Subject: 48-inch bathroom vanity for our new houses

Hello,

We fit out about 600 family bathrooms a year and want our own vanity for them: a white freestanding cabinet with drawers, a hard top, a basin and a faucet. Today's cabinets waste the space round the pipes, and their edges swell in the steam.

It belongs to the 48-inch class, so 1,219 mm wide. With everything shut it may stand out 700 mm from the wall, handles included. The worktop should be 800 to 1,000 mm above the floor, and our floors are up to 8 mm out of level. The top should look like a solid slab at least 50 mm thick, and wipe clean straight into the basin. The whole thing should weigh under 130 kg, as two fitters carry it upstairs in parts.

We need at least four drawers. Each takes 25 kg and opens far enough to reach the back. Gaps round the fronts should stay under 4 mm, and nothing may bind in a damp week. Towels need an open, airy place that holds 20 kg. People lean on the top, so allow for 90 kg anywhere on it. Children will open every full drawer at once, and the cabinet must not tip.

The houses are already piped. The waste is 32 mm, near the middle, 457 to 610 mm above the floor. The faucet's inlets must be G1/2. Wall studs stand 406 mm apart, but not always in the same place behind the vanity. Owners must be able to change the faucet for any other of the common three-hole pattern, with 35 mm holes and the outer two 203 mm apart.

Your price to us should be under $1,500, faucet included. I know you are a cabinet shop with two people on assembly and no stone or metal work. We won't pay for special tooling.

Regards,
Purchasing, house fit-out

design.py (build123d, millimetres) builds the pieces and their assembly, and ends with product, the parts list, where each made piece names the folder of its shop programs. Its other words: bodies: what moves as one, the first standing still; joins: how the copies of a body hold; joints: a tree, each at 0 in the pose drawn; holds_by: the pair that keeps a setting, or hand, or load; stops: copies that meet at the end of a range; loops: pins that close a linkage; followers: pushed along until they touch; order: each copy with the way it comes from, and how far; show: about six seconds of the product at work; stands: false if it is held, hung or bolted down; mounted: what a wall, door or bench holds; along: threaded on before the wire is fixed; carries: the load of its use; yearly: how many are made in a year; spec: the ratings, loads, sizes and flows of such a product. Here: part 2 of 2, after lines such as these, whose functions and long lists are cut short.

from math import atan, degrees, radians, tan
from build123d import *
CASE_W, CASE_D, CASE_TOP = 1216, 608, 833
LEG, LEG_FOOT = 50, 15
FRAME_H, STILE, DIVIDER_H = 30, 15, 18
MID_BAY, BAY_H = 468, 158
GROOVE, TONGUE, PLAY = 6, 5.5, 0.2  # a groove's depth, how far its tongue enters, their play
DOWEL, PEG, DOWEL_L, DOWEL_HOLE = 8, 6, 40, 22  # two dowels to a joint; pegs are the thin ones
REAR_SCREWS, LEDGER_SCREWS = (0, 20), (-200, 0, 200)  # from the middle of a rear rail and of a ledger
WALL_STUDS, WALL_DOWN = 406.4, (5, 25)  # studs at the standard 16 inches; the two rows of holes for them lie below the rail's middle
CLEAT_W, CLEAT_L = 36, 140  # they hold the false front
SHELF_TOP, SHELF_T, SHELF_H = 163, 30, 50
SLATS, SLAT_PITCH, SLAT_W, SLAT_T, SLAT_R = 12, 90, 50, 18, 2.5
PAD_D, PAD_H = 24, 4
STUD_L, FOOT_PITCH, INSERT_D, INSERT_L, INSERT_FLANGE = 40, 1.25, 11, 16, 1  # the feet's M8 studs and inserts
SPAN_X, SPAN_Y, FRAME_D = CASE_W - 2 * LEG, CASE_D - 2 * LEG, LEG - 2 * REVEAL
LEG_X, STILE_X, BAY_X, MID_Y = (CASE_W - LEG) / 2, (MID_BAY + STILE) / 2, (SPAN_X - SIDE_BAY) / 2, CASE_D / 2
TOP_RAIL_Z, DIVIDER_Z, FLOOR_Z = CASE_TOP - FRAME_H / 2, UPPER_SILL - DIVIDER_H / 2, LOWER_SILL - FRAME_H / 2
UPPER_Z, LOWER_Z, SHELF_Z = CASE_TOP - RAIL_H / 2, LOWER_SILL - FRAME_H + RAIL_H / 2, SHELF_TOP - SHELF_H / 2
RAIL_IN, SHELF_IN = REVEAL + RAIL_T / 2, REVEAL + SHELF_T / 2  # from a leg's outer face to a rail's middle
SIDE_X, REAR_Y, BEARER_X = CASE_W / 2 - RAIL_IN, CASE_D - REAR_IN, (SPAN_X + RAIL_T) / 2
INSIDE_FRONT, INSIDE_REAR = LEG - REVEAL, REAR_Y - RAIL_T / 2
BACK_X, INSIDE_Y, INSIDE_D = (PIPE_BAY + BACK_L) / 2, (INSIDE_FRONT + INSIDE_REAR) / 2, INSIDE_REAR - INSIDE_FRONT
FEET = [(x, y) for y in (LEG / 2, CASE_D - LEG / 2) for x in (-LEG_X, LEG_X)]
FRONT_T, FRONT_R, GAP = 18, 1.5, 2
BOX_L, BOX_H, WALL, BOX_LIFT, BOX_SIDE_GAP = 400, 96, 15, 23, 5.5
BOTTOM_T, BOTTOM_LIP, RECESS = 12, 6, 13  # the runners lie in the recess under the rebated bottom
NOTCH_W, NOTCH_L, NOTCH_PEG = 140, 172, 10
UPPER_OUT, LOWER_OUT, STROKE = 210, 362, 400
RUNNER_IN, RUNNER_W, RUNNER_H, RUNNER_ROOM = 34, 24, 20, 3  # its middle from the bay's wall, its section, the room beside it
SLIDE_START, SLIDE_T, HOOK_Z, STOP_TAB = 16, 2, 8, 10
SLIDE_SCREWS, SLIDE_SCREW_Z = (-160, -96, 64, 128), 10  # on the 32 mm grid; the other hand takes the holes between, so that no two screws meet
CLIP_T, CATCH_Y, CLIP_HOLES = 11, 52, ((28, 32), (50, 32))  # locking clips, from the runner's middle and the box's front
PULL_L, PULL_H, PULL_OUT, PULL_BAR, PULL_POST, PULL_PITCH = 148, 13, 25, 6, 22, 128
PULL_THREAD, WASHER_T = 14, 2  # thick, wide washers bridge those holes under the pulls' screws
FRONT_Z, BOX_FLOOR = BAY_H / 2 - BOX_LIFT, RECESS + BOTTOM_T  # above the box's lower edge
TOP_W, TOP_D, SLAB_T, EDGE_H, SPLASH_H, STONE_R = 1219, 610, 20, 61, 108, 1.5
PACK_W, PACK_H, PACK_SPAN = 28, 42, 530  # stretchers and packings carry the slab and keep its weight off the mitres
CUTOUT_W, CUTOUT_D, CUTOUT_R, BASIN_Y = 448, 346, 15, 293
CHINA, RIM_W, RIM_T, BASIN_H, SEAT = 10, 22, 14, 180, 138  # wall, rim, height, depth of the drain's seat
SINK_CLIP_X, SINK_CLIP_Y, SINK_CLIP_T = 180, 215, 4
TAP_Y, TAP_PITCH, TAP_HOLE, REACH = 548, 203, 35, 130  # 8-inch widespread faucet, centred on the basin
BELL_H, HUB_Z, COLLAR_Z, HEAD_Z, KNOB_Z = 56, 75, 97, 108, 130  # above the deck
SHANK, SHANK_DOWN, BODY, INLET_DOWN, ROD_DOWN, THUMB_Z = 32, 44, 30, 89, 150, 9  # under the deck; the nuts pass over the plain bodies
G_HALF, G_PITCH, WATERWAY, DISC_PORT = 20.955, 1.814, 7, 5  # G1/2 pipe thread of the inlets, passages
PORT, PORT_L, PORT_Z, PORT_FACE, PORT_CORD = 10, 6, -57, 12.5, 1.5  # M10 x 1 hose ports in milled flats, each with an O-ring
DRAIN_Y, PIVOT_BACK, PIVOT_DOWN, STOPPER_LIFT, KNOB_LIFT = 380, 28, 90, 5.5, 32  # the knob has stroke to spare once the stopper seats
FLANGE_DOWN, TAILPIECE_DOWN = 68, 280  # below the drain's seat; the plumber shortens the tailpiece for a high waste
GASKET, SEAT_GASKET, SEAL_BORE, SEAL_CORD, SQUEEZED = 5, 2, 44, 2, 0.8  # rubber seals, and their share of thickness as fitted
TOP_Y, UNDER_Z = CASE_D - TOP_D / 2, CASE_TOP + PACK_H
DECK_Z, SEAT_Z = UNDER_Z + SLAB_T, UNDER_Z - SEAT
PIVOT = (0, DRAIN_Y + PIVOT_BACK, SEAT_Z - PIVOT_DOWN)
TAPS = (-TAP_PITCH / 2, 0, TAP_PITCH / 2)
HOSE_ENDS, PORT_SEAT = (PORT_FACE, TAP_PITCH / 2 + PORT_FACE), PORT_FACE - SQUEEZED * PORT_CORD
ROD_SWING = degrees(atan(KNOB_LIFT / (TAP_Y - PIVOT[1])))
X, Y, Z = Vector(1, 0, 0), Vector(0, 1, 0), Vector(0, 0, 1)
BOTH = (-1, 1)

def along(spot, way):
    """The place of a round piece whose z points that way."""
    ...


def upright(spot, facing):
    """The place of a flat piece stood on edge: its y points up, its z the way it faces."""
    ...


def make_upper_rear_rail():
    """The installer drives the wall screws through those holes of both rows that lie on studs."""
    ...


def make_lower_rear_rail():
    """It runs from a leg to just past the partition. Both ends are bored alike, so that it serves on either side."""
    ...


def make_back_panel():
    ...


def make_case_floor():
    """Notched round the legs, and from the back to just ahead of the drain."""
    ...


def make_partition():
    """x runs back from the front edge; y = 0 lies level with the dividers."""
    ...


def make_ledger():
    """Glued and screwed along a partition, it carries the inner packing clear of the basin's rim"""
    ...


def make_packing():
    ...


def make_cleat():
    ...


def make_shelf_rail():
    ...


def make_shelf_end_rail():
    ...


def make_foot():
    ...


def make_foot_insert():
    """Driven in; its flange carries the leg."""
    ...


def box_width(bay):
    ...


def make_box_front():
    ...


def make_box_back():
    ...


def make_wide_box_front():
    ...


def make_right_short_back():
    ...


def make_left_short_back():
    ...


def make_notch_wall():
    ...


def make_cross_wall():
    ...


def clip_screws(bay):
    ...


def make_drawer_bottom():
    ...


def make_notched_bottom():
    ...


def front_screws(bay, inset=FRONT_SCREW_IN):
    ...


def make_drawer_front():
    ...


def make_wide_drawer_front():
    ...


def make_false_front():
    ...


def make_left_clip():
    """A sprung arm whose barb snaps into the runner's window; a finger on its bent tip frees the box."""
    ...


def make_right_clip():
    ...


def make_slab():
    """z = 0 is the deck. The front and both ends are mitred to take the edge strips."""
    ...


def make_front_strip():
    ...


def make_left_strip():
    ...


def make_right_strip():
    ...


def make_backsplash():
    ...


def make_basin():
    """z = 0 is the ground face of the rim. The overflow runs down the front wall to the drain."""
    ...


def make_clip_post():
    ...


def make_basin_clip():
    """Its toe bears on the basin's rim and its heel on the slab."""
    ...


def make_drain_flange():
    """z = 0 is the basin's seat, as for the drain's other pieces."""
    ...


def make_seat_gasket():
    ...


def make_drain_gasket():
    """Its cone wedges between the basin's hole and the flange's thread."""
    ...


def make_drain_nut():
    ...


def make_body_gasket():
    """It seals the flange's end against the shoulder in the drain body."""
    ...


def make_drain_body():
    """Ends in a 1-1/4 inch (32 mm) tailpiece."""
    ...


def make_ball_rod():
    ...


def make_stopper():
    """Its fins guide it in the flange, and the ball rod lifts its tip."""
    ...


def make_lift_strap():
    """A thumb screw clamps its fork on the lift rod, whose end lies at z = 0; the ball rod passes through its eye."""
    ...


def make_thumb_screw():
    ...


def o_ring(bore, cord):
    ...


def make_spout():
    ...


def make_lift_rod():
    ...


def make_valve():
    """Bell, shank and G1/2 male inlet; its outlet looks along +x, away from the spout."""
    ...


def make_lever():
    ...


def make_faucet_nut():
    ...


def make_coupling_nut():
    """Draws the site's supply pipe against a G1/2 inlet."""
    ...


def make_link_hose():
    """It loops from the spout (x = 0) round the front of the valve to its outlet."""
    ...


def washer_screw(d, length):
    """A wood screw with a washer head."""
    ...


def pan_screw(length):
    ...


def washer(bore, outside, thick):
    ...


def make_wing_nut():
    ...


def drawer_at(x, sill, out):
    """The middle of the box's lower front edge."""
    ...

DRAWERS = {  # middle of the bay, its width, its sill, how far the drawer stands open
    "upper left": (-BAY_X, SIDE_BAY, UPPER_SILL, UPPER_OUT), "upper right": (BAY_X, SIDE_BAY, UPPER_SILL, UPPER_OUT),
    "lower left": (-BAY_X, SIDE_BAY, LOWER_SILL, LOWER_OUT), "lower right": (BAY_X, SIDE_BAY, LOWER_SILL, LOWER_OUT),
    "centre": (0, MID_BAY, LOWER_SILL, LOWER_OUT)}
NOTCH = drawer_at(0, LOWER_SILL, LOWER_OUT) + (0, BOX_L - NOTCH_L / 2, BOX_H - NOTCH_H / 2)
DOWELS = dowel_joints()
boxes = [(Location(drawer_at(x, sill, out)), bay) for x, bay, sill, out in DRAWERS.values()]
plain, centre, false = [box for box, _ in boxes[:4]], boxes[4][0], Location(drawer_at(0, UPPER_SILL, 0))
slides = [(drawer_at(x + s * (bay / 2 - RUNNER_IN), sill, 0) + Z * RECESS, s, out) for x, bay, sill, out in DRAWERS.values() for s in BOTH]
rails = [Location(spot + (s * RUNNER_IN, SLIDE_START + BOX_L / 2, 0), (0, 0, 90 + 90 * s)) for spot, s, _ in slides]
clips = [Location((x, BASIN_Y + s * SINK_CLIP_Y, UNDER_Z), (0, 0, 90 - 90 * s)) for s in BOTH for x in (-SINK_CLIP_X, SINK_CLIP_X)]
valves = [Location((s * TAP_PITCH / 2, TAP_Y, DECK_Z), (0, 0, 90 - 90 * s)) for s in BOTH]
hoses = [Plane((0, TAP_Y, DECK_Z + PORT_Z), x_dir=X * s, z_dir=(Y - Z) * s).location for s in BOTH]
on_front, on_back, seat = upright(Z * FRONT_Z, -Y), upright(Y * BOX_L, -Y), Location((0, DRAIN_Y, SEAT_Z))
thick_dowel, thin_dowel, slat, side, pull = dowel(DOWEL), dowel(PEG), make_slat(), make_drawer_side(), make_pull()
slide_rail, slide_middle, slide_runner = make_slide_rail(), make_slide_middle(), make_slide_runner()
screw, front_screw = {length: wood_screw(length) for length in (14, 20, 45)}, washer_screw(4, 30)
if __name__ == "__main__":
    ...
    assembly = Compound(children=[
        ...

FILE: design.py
        Location((0, REAR_Y, UPPER_Z), (0, 180, 0)) * make_upper_rear_rail(),  # Upper rear rail-1
        *[Location((s * BACK_X, REAR_Y, LOWER_Z)) * make_lower_rear_rail() for s in BOTH],  # Lower rear rail
        *[upright((s * (BACK_X + TONGUE / 2), REAR_Y, DIVIDER_Z), Y) * make_back_panel() for s in BOTH],  # Back panel
        Location((0, MID_Y, FLOOR_Z)) * make_case_floor(),  # Case floor-1

        *[upright((s * STILE_X, INSIDE_FRONT, DIVIDER_Z), X) * make_partition() for s in BOTH],  # Partition
        *[along((s * STILE_X, CASE_D, z), Y) * screw[45] for s in BOTH for up in REAR_SCREWS for z in (LOWER_Z + up, UPPER_Z - up)],  # Rear screw
        *[along((s * WALL_STUDS / 2, INSIDE_REAR, UPPER_Z - down), -Y) * washer_screw(5, 80) for s in BOTH for down in WALL_DOWN],  # Wall screw
        *[Location((s * (STILE_X + (STILE + FRAME_D) / 2), INSIDE_Y, TOP_RAIL_Z), (0, 0, 90 * s)) * make_ledger() for s in BOTH],  # Ledger
        *[along((s * MID_BAY / 2, INSIDE_Y + y, TOP_RAIL_Z), X * -s) * washer_screw(4, 40) for s in BOTH for y in LEDGER_SCREWS],  # Ledger screw
        Location((0, SHELF_IN, SHELF_Z), (0, 0, 180)) * make_shelf_rail(),  # Shelf rail-1
        Location((0, CASE_D - SHELF_IN, SHELF_Z)) * make_shelf_rail(),  # Shelf rail-2
        *[Location((s * LEG_X, MID_Y, SHELF_Z), (0, 0, 90)) * make_shelf_end_rail() for s in BOTH],  # Shelf end rail
        *[spot * Location((0, MID_Y, SHELF_TOP - SLAT_T / 2), (0, 0, 90)) * slat for spot in GridLocations(SLAT_PITCH, 0, SLATS, 1)],  # Slat
        *[along(spot, axis) * thick_dowel for spot, axis, _ in DOWELS["Dowel"]],  # Dowel
        *[along(spot, axis) * thin_dowel for spot, axis, _ in DOWELS["Peg"]],  # Peg
        *[Location((x, y, LEG_FOOT)) * make_foot_insert() for x, y in FEET],  # Foot insert
        *[Location((x, y, 0)) * make_foot() for x, y in FEET],  # Foot
        *[place * slide_rail for place in rails],  # Slide rail
        *[Location(spot - Y * out / 2) * slide_middle for spot, _, out in slides],  # Slide middle
        *[Location(spot - Y * out) * slide_runner for spot, _, out in slides],  # Slide runner
        *[place * along((SLIDE_T, y, SLIDE_SCREW_Z), X) * screw[14] for place in rails for y in SLIDE_SCREWS],  # Slide screw
        *[box * upright((s * box_width(bay) / 2, BOX_L / 2, 0), X * -s) * side for box, bay in boxes for s in BOTH],  # Drawer side
        *[box * upright((0, 0, 0), Y) * make_box_front() for box in plain],  # Box front
        *[box * on_back * make_box_back() for box in plain],  # Box back
        *[box * Location((0, BOX_L / 2, RECESS)) * make_drawer_bottom() for box in plain],  # Drawer bottom
        *[box * on_front * make_drawer_front() for box in plain],  # Drawer front
        centre * upright((0, 0, 0), Y) * make_wide_box_front(),  # Wide box front-1
        centre * on_back * make_left_short_back(),  # Left short back-1
        centre * on_back * make_right_short_back(),  # Right short back-1
        *[upright(NOTCH + X * s * (NOTCH_W + WALL) / 2, X) * Rot(90 - 90 * s, 0, 0) * make_notch_wall() for s in BOTH],  # Notch wall
        upright(NOTCH - Y * (NOTCH_L - WALL) / 2, Y) * make_cross_wall(),  # Cross wall-1
        centre * Location((0, BOX_L / 2, RECESS)) * make_notched_bottom(),  # Notched bottom-1
        centre * on_front * make_wide_drawer_front(),  # Wide drawer front-1
        false * on_front * make_false_front(),  # False front-1
        *[false * upright((s * (MID_BAY - CLEAT_W) / 2, 0, FRONT_Z), Y) * make_cleat() for s in BOTH],  # Cleat
        *[box * along((x, WALL, FRONT_Z + z), Y) * front_screw for box, bay in boxes for x, z, _ in front_screws(bay)],  # Front screw
        *[false * along((x, WALL, FRONT_Z + z), Y) * front_screw for x, z, _ in front_screws(MID_BAY, CLEAT_W / 2)],  # Front screw
        *[box * upright((0, -FRONT_T, FRONT_Z), -Y) * pull for box in (*plain, centre, false)],  # Pull
        *[box * along((s * PULL_PITCH / 2, WALL, FRONT_Z), -Y) * washer(4.3, 16, WASHER_T) for box, _ in boxes for s in BOTH],  # Washer
        *[box * along((s * PULL_PITCH / 2, WALL + WASHER_T, FRONT_Z), Y) * pan_screw(45) for box, _ in boxes for s in BOTH],  # Pull screw
        *[false * along((s * PULL_PITCH / 2, 0, FRONT_Z), Y) * pan_screw(30) for s in BOTH],  # Short pull screw
        *[box * Location((RUNNER_IN - bay / 2, 0, RECESS)) * make_left_clip() for box, bay in boxes],  # Left clip
        *[box * Location((bay / 2 - RUNNER_IN, 0, RECESS)) * make_right_clip() for box, bay in boxes],  # Right clip
        *[box * along((x, y, RECESS - CLIP_T), -Z) * screw[20] for box, bay in boxes for x, y in clip_screws(bay)],  # Clip screw
        Location((0, TOP_Y, DECK_Z)) * make_slab(),  # Slab-1
        Location((0, CASE_D - TOP_D, DECK_Z)) * make_front_strip(),  # Front strip-1
        Location((-TOP_W / 2, TOP_Y, DECK_Z), (0, 0, -90)) * make_left_strip(),  # Left strip-1
        Location((TOP_W / 2, TOP_Y, DECK_Z), (0, 0, 90)) * make_right_strip(),  # Right strip-1
        Location((0, CASE_D - SLAB_T / 2, DECK_Z + SPLASH_H / 2)) * make_backsplash(),  # Backsplash-1
        *[Location((s * x, (INSIDE_FRONT + CASE_D - PACK_W) / 2, CASE_TOP + PACK_H / 2), (0, 0, 90)) * make_packing()
          for x in ((PACK_SPAN + PACK_W) / 2, (TOP_W - PACK_W) / 2 - SLAB_T - GAP) for s in BOTH],  # Packing
        Location((0, BASIN_Y, UNDER_Z)) * make_basin(),  # Basin-1
        *[place * make_clip_post() for place in clips],  # Clip post
        *[place * make_basin_clip() for place in clips],  # Basin clip
        *[place * along(Z * -(RIM_T + SINK_CLIP_T), -Z) * make_wing_nut() for place in clips],  # Wing nut
        seat * make_drain_flange(),  # Drain flange-1
        seat * make_seat_gasket(),  # Seat gasket-1
        seat * Location(Z * (SEAT - BASIN_H)) * make_drain_gasket(),  # Drain gasket-1
        seat * Location(Z * (SEAT - BASIN_H - SQUEEZED * GASKET)) * make_drain_nut(),  # Drain nut-1
        seat * Location(Z * -FLANGE_DOWN) * make_body_gasket(),  # Body gasket-1
        seat * make_drain_body(),  # Drain body-1
        seat * make_stopper(),  # Stopper-1
        along(PIVOT, Y) * make_ball_rod(),  # Ball rod-1
        Location((0, TAP_Y, DECK_Z - ROD_DOWN)) * make_lift_strap(),  # Lift strap-1
        along((2, TAP_Y, DECK_Z - ROD_DOWN + THUMB_Z), X) * make_thumb_screw(),  # Thumb screw-1
        Location((0, TAP_Y, DECK_Z)) * make_spout(),  # Spout-1
        Location((0, TAP_Y, DECK_Z)) * make_lift_rod(),  # Lift rod-1
        *[place * make_valve() for place in valves],  # Valve
        *[place * make_lever() for place in valves],  # Lever
        *[Location((x, TAP_Y, DECK_Z + SQUEEZED * SEAL_CORD / 2)) * o_ring(SEAL_BORE, SEAL_CORD) for x in TAPS],  # Base seal
        *[Location((x, TAP_Y, UNDER_Z)) * make_faucet_nut() for x in TAPS],  # Faucet nut
        *[place * make_link_hose() for place in hoses],  # Link hose

        *[place * along(X * (x - SQUEEZED * PORT_CORD / 2), X) * o_ring(PORT, PORT_CORD) for place in hoses for x in HOSE_ENDS],  # Hose seal
        *[place * Location(Z * -INLET_DOWN) * make_coupling_nut() for place in valves],  # Coupling nut
    ])


# ---- The product

def copies(name, count, batch=0):
    return [f"{name}-{batch * count + n + 1}" for n in range(count)]


def put(way, travel, *names):
    return {"put": list(names), "from": way, "travel": travel}


def group(name, first, *steps):
    return {"group": name, "steps": [{"put": [first]}, *steps]}


def dowels_for(way, *names):
    """Glues in the dowels that these copies will be pushed onto."""
    return put(way, DOWEL_L, *[f"{kind}-{n + 1}" for kind, found in DOWELS.items() for n, (_, axis, on) in enumerate(found) if axis == way and on[1] in names])


def dowelled(way, *names):
    return [dowels_for(way, *names), put(way, DOWEL_L, *names)]

def end_steps(k, hand):
    """The panel is glued between its rails first, and goes onto the front leg with them."""
    n = k + 1
    return [group(f"{hand} side", f"Lower side rail-{n}", put(Z, 20, f"Side panel-{n}"), put(Z, 20, f"Upper side rail-{n}")),
            group(f"{hand} end", f"Front {hand} leg-1", dowels_for(Y, f"Upper side rail-{n}", f"Lower side rail-{n}"), put(Y, DOWEL_L, f"@{hand} side"),
                  *dowelled(Y, f"Shelf end rail-{n}", *copies("Slide bearer", 2, k)), *dowelled(Y, f"Rear {hand} leg-1"))]


def box_pieces(k):
    """The k-th drawer's bottom, front, and its walls that lie across."""
    if k < 4:
        return f"Drawer bottom-{k + 1}", f"Drawer front-{k + 1}", [f"Box front-{k + 1}", f"Box back-{k + 1}"]
    return "Notched bottom-1", "Wide drawer front-1", ["Wide box front-1", "Left short back-1", "Right short back-1"]


def drawer_steps(k, name):
    (floor, face, walls), (left, right) = box_pieces(k), copies("Drawer side", 2, k)
    back = put(Y, 20, walls[1]) if k < 4 else put(Y, NOTCH_L, "@notch")
    return [group(name, floor, put(-Y, 20, walls[0]), back, put(-X, 20, left), put(X, 20, right),
                  put(-Z, 20, f"Left clip-{k + 1}", f"Right clip-{k + 1}"), put(-Z, 30, *copies("Clip screw", 4, k)),
                  put(-Y, 20, face), put(Y, 40, *copies("Front screw", 4, k)), put(-Y, 20, f"Pull-{k + 1}"),
                  put(Y, 20, *copies("Washer", 2, k)), put(Y, 50, *copies("Pull screw", 2, k))),
            put(-Y, BOX_L, f"@{name}")]


def drawer_joins(k):
    (floor, _, walls), sides, runners = box_pieces(k), copies("Drawer side", 2, k), copies("Slide runner", 2, k)
    return [*glue(walls[0], floor, *sides), *glue(walls[1], sides[0]), *glue(walls[-1], sides[1]),
            [f"Left clip-{k + 1}", runners[0], "snap"], [f"Right clip-{k + 1}", runners[1], "snap"]]


def slide_joint(on, body, drawer, n):
    """The slides are telescopic: half of the stroke is the middle on its rail, half the runner on the middle."""
    x, bay, sill, out = DRAWERS[drawer]
    return {"name": body, "type": "slide", "on": on, "moves": body, "at": drawer_at(x + (-1) ** n * (bay / 2 - RUNNER_IN), sill, 0), "axis": -Y,
            "range": [-out / 2, (STROKE - out) / 2]}


def glue(one, *others):
    return [[one, other, "glue"] for other in others]


def made(material, finish, *names):
    return {name: {"folder": name.lower().replace(" ", "_"), "material": material, "finish": finish} for name in names}


def bought(name, material, finish, *threads, **more):
    return {"bought": name, "material": material, "finish": finish, "threads": list(threads), **more}


def thread(male, d, pitch, start, end, x=0):
    return {"male": male, "d": d, "pitch": pitch, "from": [x, 0, start], "to": [x, 0, end]}


def side_thread(male, d, pitch, start, end, z=0):
    """A thread along x."""
    return {"male": male, "d": d, "pitch": pitch, "from": [start, 0, z], "to": [end, 0, z]}


def port(s):
    return side_thread(False, PORT, 1, s * PORT_SEAT, s * (PORT_FACE - PORT_L), PORT_Z)


def cabinet_screw(d, length):
    return bought(f"washer-head wood screw {d} x {length}", "cold-heading steel C10C", "zinc steel", thread(True, d, -0.45 * d, 0, -length))


WHITE, STONE, STEEL, BRASS = "white paint", "#e3cdac plastic", "galvanised steel DX51D", "brass CW617N"
SLIDE = "undermount drawer slide 400 mm, full extension, soft close, 34 kg moving, 45 kg static"
TOP = "polished quartz composite vanity top 1219 x 610, bending strength at least 48 MPa, with 60 mm mitred edge, cut for an undermount basin and an 8-inch faucet"
SPOUT, VALVE = "widespread faucet spout with lift rod, 8.3 L/min", "widespread faucet side valve G1/2, quarter-turn ceramic disc, with lever"
DRAIN = "pop-up drain body 32 mm with ball rod"
SLIDES = [(2 * k + n, name) for k, name in enumerate(DRAWERS) for n in (1, 2)]
SHUT = {joint: -DRAWERS[name][3] / 2 for n, name in SLIDES for joint in (f"middle {n}", f"{name} drawer")}
NOTCH_COPIES = ["Cross wall-1", *copies("Notch wall", 2), *[f"Peg-{n + 1}" for n, (_, _, on) in enumerate(DOWELS["Peg"]) if "Notch wall" in str(on)]]
FRAME = ["Top rail-1", "Bottom rail-1", "Side divider-1", "Upper rear rail-1", "Lower rear rail-1"]

product = {
    "name": "48-inch bathroom vanity",
    "yearly": 600,
    "pieces": {
        **made("maple", WHITE, "Front left leg", "Front right leg", "Rear left leg", "Rear right leg", "Top rail", "Bottom rail", "Stile",
               "Side divider", "Middle divider", "Upper side rail", "Lower side rail", "Upper rear rail", "Lower rear rail", "Slide bearer",
               "Stretcher", "Ledger", "Cleat", "Shelf rail", "Shelf end rail", "Slat", "Drawer front", "Wide drawer front", "False front"),
        **made("plywood", WHITE, "Side panel", "Back panel"),
        **made("plywood", "#4a433c paint", "Case floor", "Partition"),
        **made("pine", "pine", "Drawer side", "Box front", "Box back", "Wide box front", "Left short back", "Right short back",
               "Notch wall", "Cross wall", "Packing"),
        **made("plywood", "pine", "Drawer bottom", "Notched bottom"),
        **{name: bought(TOP, "quartz composite", STONE, grams=grams)
           for name, grams in (("Slab", 27000), ("Front strip", 2950), ("Left strip", 1450), ("Right strip", 1450))},
        "Backsplash": bought("polished quartz composite backsplash 1219 x 108 x 20", "quartz composite", STONE, grams=6300),
        "Pull": bought("square bar cabinet pull, 128 mm centres, satin nickel", "zinc", "nickel",
                       *[thread(False, 4, 0.7, 0, PULL_THREAD, s * PULL_PITCH / 2) for s in BOTH]),
        "Dowel": bought("fluted wooden dowel 8 x 40", "beech", "beech"),
        "Peg": bought("fluted wooden dowel 6 x 40", "beech", "beech"),
        "Slide screw": {"bought": "WOOD 4x14"}, "Clip screw": {"bought": "WOOD 4x20"}, "Rear screw": {"bought": "WOOD 4x45"},
        "Front screw": cabinet_screw(4, 30), "Ledger screw": cabinet_screw(4, 40), "Wall screw": cabinet_screw(5, 80),
        "Pull screw": {"bought": "ISO7045 M4x45"}, "Short pull screw": {"bought": "ISO7045 M4x30"}, "Wing nut": {"bought": "DIN315 M6"},
        "Washer": bought("fender washer 4.3 x 16 x 2", STEEL, "zinc steel"),
        "Foot": bought("levelling foot M8 x 40 with plastic pad", "cold-heading steel C10C", "black plastic",
                       thread(True, 8, FOOT_PITCH, PAD_H, PAD_H + STUD_L), grams=22),
        "Foot insert": bought("barbed drive-in insert M8 x 17 with flange", "zinc", "zinc", thread(False, 8, FOOT_PITCH, -INSERT_FLANGE, INSERT_L)),
        "Slide rail": bought(SLIDE, STEEL, "zinc steel", grams=400),
        "Slide middle": bought(SLIDE, STEEL, "zinc steel", grams=150),
        "Slide runner": bought(SLIDE, STEEL, "zinc steel", grams=250),
        "Left clip": bought("locking clip for undermount slide, left", "PA6", "grey plastic"),
        "Right clip": bought("locking clip for undermount slide, right", "PA6", "grey plastic"),
        "Basin": bought("undermount basin 496 x 394 with overflow, vitreous china", "ceramic", "white plastic", grams=8000),
        "Clip post": bought("bonding stud M6 x 30", "stainless steel 304", "stainless steel", thread(True, 6, 1, -2, -32)),
        "Basin clip": bought("undermount sink clip", "stainless steel 304", "stainless steel"),
        "Drain flange": bought("pop-up drain flange 64 mm with overflow ports", BRASS, "chrome", thread(True, 40, 1.5, -35, -FLANGE_DOWN)),
        "Seat gasket": bought("drain seat gasket 62 x 40 x 2", "rubber EPDM", "black rubber"),
        "Drain gasket": bought("conical drain gasket 62 x 40 x 5", "rubber EPDM", "black rubber"),
        "Body gasket": bought("drain body gasket 40 x 33 x 2", "rubber EPDM", "black rubber"),
        "Drain nut": bought("drain locknut M40 x 1.5", BRASS, "brass", thread(False, 40, 1.5, 0, -9)),
        "Drain body": bought(DRAIN, BRASS, "chrome", thread(False, 40, 1.5, -58, -FLANGE_DOWN)),
        "Ball rod": bought(DRAIN, BRASS, "chrome"),
        "Stopper": bought("pop-up drain stopper 40 mm with EPDM lip", BRASS, "chrome"),
        "Lift strap": bought("pop-up link strap with clevis", "stainless steel 304", "stainless steel", side_thread(False, 4, 0.7, 7, 2, THUMB_Z)),
        "Thumb screw": bought("knurled thumb screw DIN 653 M4 x 10", "stainless steel 304", "stainless steel", thread(True, 4, 0.7, 10, 0)),
        "Spout": bought(SPOUT, BRASS, "chrome", thread(True, SHANK, 1.5, 0, -SHANK_DOWN), port(-1), port(1), grams=900),
        "Lift rod": bought(SPOUT, BRASS, "chrome"),
        "Valve": bought(VALVE, BRASS, "chrome", thread(True, G_HALF, G_PITCH, -72, -INLET_DOWN), thread(True, SHANK, 1.5, 0, -SHANK_DOWN),
                        port(1), grams=350),
        "Lever": bought(VALVE, BRASS, "chrome", grams=180),
        "Base seal": {"bought": "ORING 44x2", "material": "rubber EPDM"}, "Hose seal": {"bought": "ORING 10x1.5", "material": "rubber EPDM"},
        "Faucet nut": bought("faucet flange nut M32 x 1.5", BRASS, "brass", thread(False, SHANK, 1.5, 0, -9)),
        "Coupling nut": bought("coupling nut G1/2", BRASS, "brass", thread(False, G_HALF, G_PITCH, 8, -6)),
        "Link hose": bought("braided faucet link hose 300 mm with swivel ends M10 x 1, 10 bar", "rubber EPDM", "stainless steel",
                            *[side_thread(True, PORT, 1, x - SQUEEZED * PORT_CORD, x - PORT_L) for x in HOSE_ENDS], flexible=True),
    },
    "bodies": {
        "case": [],
        **{f"middle {n}": [f"Slide middle-{n}"] for n, _ in SLIDES},
        **{f"{name} drawer": [*box_pieces(k)[:2], *box_pieces(k)[2], *[
            copy for piece, count in (("Drawer side", 2), ("Slide runner", 2), ("Left clip", 1), ("Right clip", 1), ("Clip screw", 4),
                                      ("Front screw", 4), ("Pull", 1), ("Washer", 2), ("Pull screw", 2)) for copy in copies(piece, count, k)],
            *(NOTCH_COPIES if name == "centre" else [])] for k, name in enumerate(DRAWERS)},
        **{f"foot {n}": [f"Foot-{n}"] for n, _ in enumerate(FEET, 1)},
        "hot lever": ["Lever-1"], "cold lever": ["Lever-2"],
        "lift rod": ["Lift rod-1", "Lift strap-1", "Thumb screw-1"], "ball rod": ["Ball rod-1"], "stopper": ["Stopper-1"],
    },
    "joins": [
        *[join for kind, found in DOWELS.items() for n, (_, _, on) in enumerate(found) for join in glue(f"{kind}-{n + 1}", *on)],
        *glue("Shelf rail-1", *copies("Slat", SLATS)), *glue("Shelf rail-2", *copies("Slat", SLATS)),
        *glue("Case floor-1", "Bottom rail-1", *copies("Lower rear rail", 2), *copies("Lower side rail", 2), *copies("Partition", 2)),
        *[join for n, hand in ((1, "left"), (2, "right")) for join in (
            *glue(f"Side panel-{n}", f"Upper side rail-{n}", f"Lower side rail-{n}", f"Front {hand} leg-1", f"Rear {hand} leg-1"),
            *glue(f"Back panel-{n}", "Upper rear rail-1", f"Lower rear rail-{n}", f"Rear {hand} leg-1"),
            *glue(f"Partition-{n}", f"Stile-{n}", "Top rail-1", f"Ledger-{n}"), *glue(f"Cleat-{n}", f"Stile-{n}"),
            *glue(f"Packing-{n}", f"Ledger-{n}"), *glue(f"Packing-{n + 2}", f"Upper side rail-{n}"))],
        *glue("Stretcher-1", "Top rail-1"), *glue("Stretcher-2", "Upper rear rail-1"),
        *[join for k in range(len(DRAWERS)) for join in drawer_joins(k)],
        *glue("Notched bottom-1", "Cross wall-1", *copies("Notch wall", 2)),
        # The strips and posts are bonded with resin; packings, stretchers, backsplash and basin lie in silicone, drawn without thickness
        *glue("Slab-1", "Front strip-1", "Left strip-1", "Right strip-1", *copies("Clip post", 4), *copies("Packing", 4),
              *copies("Stretcher", 2), "Backsplash-1", "Basin-1"),
        *glue("Front strip-1", "Left strip-1", "Right strip-1"),
        *[[f"Foot insert-{n}", f"{corner} leg-1", "press"] for n, corner in enumerate(("Front left", "Front right", "Rear left", "Rear right"), 1)],
    ],
    "joints": [
        *[slide_joint("case", f"middle {n}", name, n) for n, name in SLIDES],
        *[slide_joint(f"middle {n}", f"{name} drawer", name, n) for n, name in SLIDES[::2]],
        *[{"name": f"foot {n}", "type": "screw", "on": "case", "moves": f"foot {n}", "at": [x, y, LEG_FOOT], "axis": Z, "pitch": FOOT_PITCH,
           "range": [0, 360 * (LEG_FOOT - INSERT_FLANGE - PAD_H) / FOOT_PITCH]} for n, (x, y) in enumerate(FEET, 1)],
        *[{"name": name, "type": "hinge", "on": "case", "moves": f"{name} lever", "at": [s * TAP_PITCH / 2, TAP_Y, DECK_Z], "axis": Z * -s,
           "range": [0, 90], "holds_by": [f"Lever-{n}", f"Valve-{n}"]} for name, n, s in (("hot", 1, -1), ("cold", 2, 1))],
        {"name": "knob", "type": "slide", "on": "case", "moves": "lift rod", "at": [0, TAP_Y, DECK_Z], "axis": Z, "range": [0, KNOB_LIFT],
         "holds_by": ["Ball rod-1", "Drain body-1"]},
        {"name": "ball rod", "type": "hinge", "on": "case", "moves": "ball rod", "at": PIVOT, "axis": X, "range": [0, ROD_SWING],
         "holds_by": ["Ball rod-1", "Drain body-1"]},
        {"name": "stopper", "type": "slide", "on": "case", "moves": "stopper", "at": [0, DRAIN_Y, SEAT_Z], "axis": Z, "range": [-STOPPER_LIFT, 0]},
    ],
    "stops": [{"joint": "stopper", "at": -STOPPER_LIFT, "between": ["Stopper-1", "Drain flange-1"]},
              {"joint": "knob", "at": 0, "between": ["Lift rod-1", "Spout-1"]}],
    "loops": [{"between": ["ball rod", "lift rod"], "type": "slot", "at": [0, TAP_Y, PIVOT[2]], "axis": X, "along": Y}],
    "followers": [{"joint": "stopper", "between": ["Stopper-1", "Ball rod-1"], "toward": -1}],
    "order": [  # The pieces are painted before they are glued, with their tongues, grooves and glue faces masked.
        *end_steps(0, "left"), *end_steps(1, "right"),
        group("shelf", "Shelf rail-1", put(Y, 20, *copies("Slat", SLATS)), put(Y, 20, "Shelf rail-2")),
        group("dividers", "Side divider-1", *dowelled(X, "Stile-1"), put(X, 20, "Middle divider-1"), *dowelled(X, "Stile-2"), put(X, 20, "Side divider-2")),
        group("back", "Upper rear rail-1", put(-Z, 20, *copies("Back panel", 2)), put(-Z, 20, *copies("Lower rear rail", 2))),
        group("carcass", "Bottom rail-1", dowels_for(Z, *copies("Stile", 2)), put(Z, DOWEL_L, "@dividers"), *dowelled(Z, "Top rail-1"),
              put(Y, 20, "Case floor-1"), dowels_for(Y, *copies("Partition", 2)), put(Y, CASE_D, *copies("Partition", 2)),
              put(Y, 20, "@back"), put(Y, 50, *copies("Rear screw", 8))),
        {"put": ["@left end"]},
        dowels_for(X, *FRAME, *copies("Shelf rail", 2)), put(X, LEG, "@carcass"), put(X, LEG, "@shelf"),
        dowels_for(X, "Front right leg-1", "Rear right leg-1"), put(X, LEG, "@right end"),
        put(Z, 40, *copies("Ledger", 2)), *[put(X * -s, 50, *copies("Ledger screw", len(LEDGER_SCREWS), k)) for k, s in enumerate(BOTH)],
        put(Z, 30, *copies("Stretcher", 2), *copies("Packing", 4)), put(-Y, 50, *copies("Cleat", 2)),
        put(-Z, 20, *copies("Foot insert", 4)), put(-Z, 40, *copies("Foot", 4)),
        *[put(-Y, CASE_D, f"Slide rail-{n}", f"Slide middle-{n}", f"Slide runner-{n}") for n in range(1, 11)],
        *[put(X * -s, 20, *[copy for n in range(k, 10, 2) for copy in copies("Slide screw", len(SLIDE_SCREWS), n)]) for k, s in enumerate(BOTH)],
        put(-Y, 30, "False front-1"), put(-Y, 20, "Pull-6"),
        {"put": [*copies("Front screw", 4, 5), *copies("Short pull screw", 2)], "path": [Y * 60, Z * 200]},
        group("basin", "Basin-1", put(Z, 250, "Seat gasket-1"), put(Z, 250, "Drain flange-1"), put(-Z, 40, "Drain gasket-1"), put(-Z, 40, "Drain nut-1"),
              put(-Z, 40, "Body gasket-1"), put(-Z, 40, "Drain body-1", "Ball rod-1"), put(Z, 280, "Stopper-1")),
        {"group": "top", "steps": [
            {"put": ["Slab-1", "Front strip-1", "Left strip-1", "Right strip-1"]}, put(-Z, 50, *copies("Clip post", 4)), put(Z, 20, *copies("Base seal", 3)),
            put(Z, 100, "Valve-1", "Lever-1"), put(Z, 100, "Valve-2", "Lever-2"), put(Z, ROD_DOWN + 10, "Spout-1", "Lift rod-1"),
            put(-Z, ROD_DOWN, *copies("Faucet nut", 3)), put(-Z, 30, *copies("Coupling nut", 2)),
            *[{"put": names, "path": [X * s * 10, Z * -120]} for k, s in enumerate(BOTH) for names in (copies("Hose seal", 2, k), copies("Link hose", 1, k))],
            put(-Z, 50, "@basin"), put(-Z, 40, *copies("Basin clip", 4)), put(-Z, 40, *copies("Wing nut", 4)),
            put(Y, 80, "Lift strap-1"), put(X, 30, "Thumb screw-1")]},
        put(-Y, 100, *copies("Wall screw", 4)), put(Z, 450, "@top"), put(Z, 30, "Backsplash-1"),  # on site, once the case is level
        group("notch", "Cross wall-1", *dowelled(-X, "Notch wall-1"), *dowelled(X, "Notch wall-2"),
              *dowelled(-X, "Left short back-1"), *dowelled(X, "Right short back-1")),
        *[step for k, name in enumerate(DRAWERS) for step in drawer_steps(k, name)],
    ],
    "show": [
        {"move": SHUT, "seconds": 2},
        {"move": {"hot": 90, "cold": 90, "knob": KNOB_LIFT}, "seconds": 1.2},
        {"move": {"hot": 0, "cold": 0, "knob": 0}, "seconds": 1},
        {"move": dict.fromkeys(SHUT, 0), "seconds": 2},
    ],
    # The feet bear its weight; the screws in the wall's studs keep loaded open drawers from tipping it.
    "stands": False, "mounted": ["Upper rear rail-1", *copies("Wall screw", 4)],
    "carries": [{"on": ["Slab-1"], "newtons": 1000}, {"on": copies("Slat", SLATS), "newtons": 250},
                *[{"on": [box_pieces(k)[0]], "newtons": 300} for k in range(len(DRAWERS))]],
    "spec": {"size": [TOP_W, None, None], "mates": [["Valve-1", "G1/2"], ["Valve-2", "G1/2"]],
             "flows": [{"of": "water", "bar": 4, "in": [x, TAP_Y, DECK_Z - INLET_DOWN + 2], "out": [0, TAP_Y - REACH, DECK_Z + COLLAR_Z - 19],
                        "open": {tap: 90}, "shut": {tap: 0}, "bore": 4} for tap, x in (("hot", TAPS[0]), ("cold", TAPS[2]))]},
}
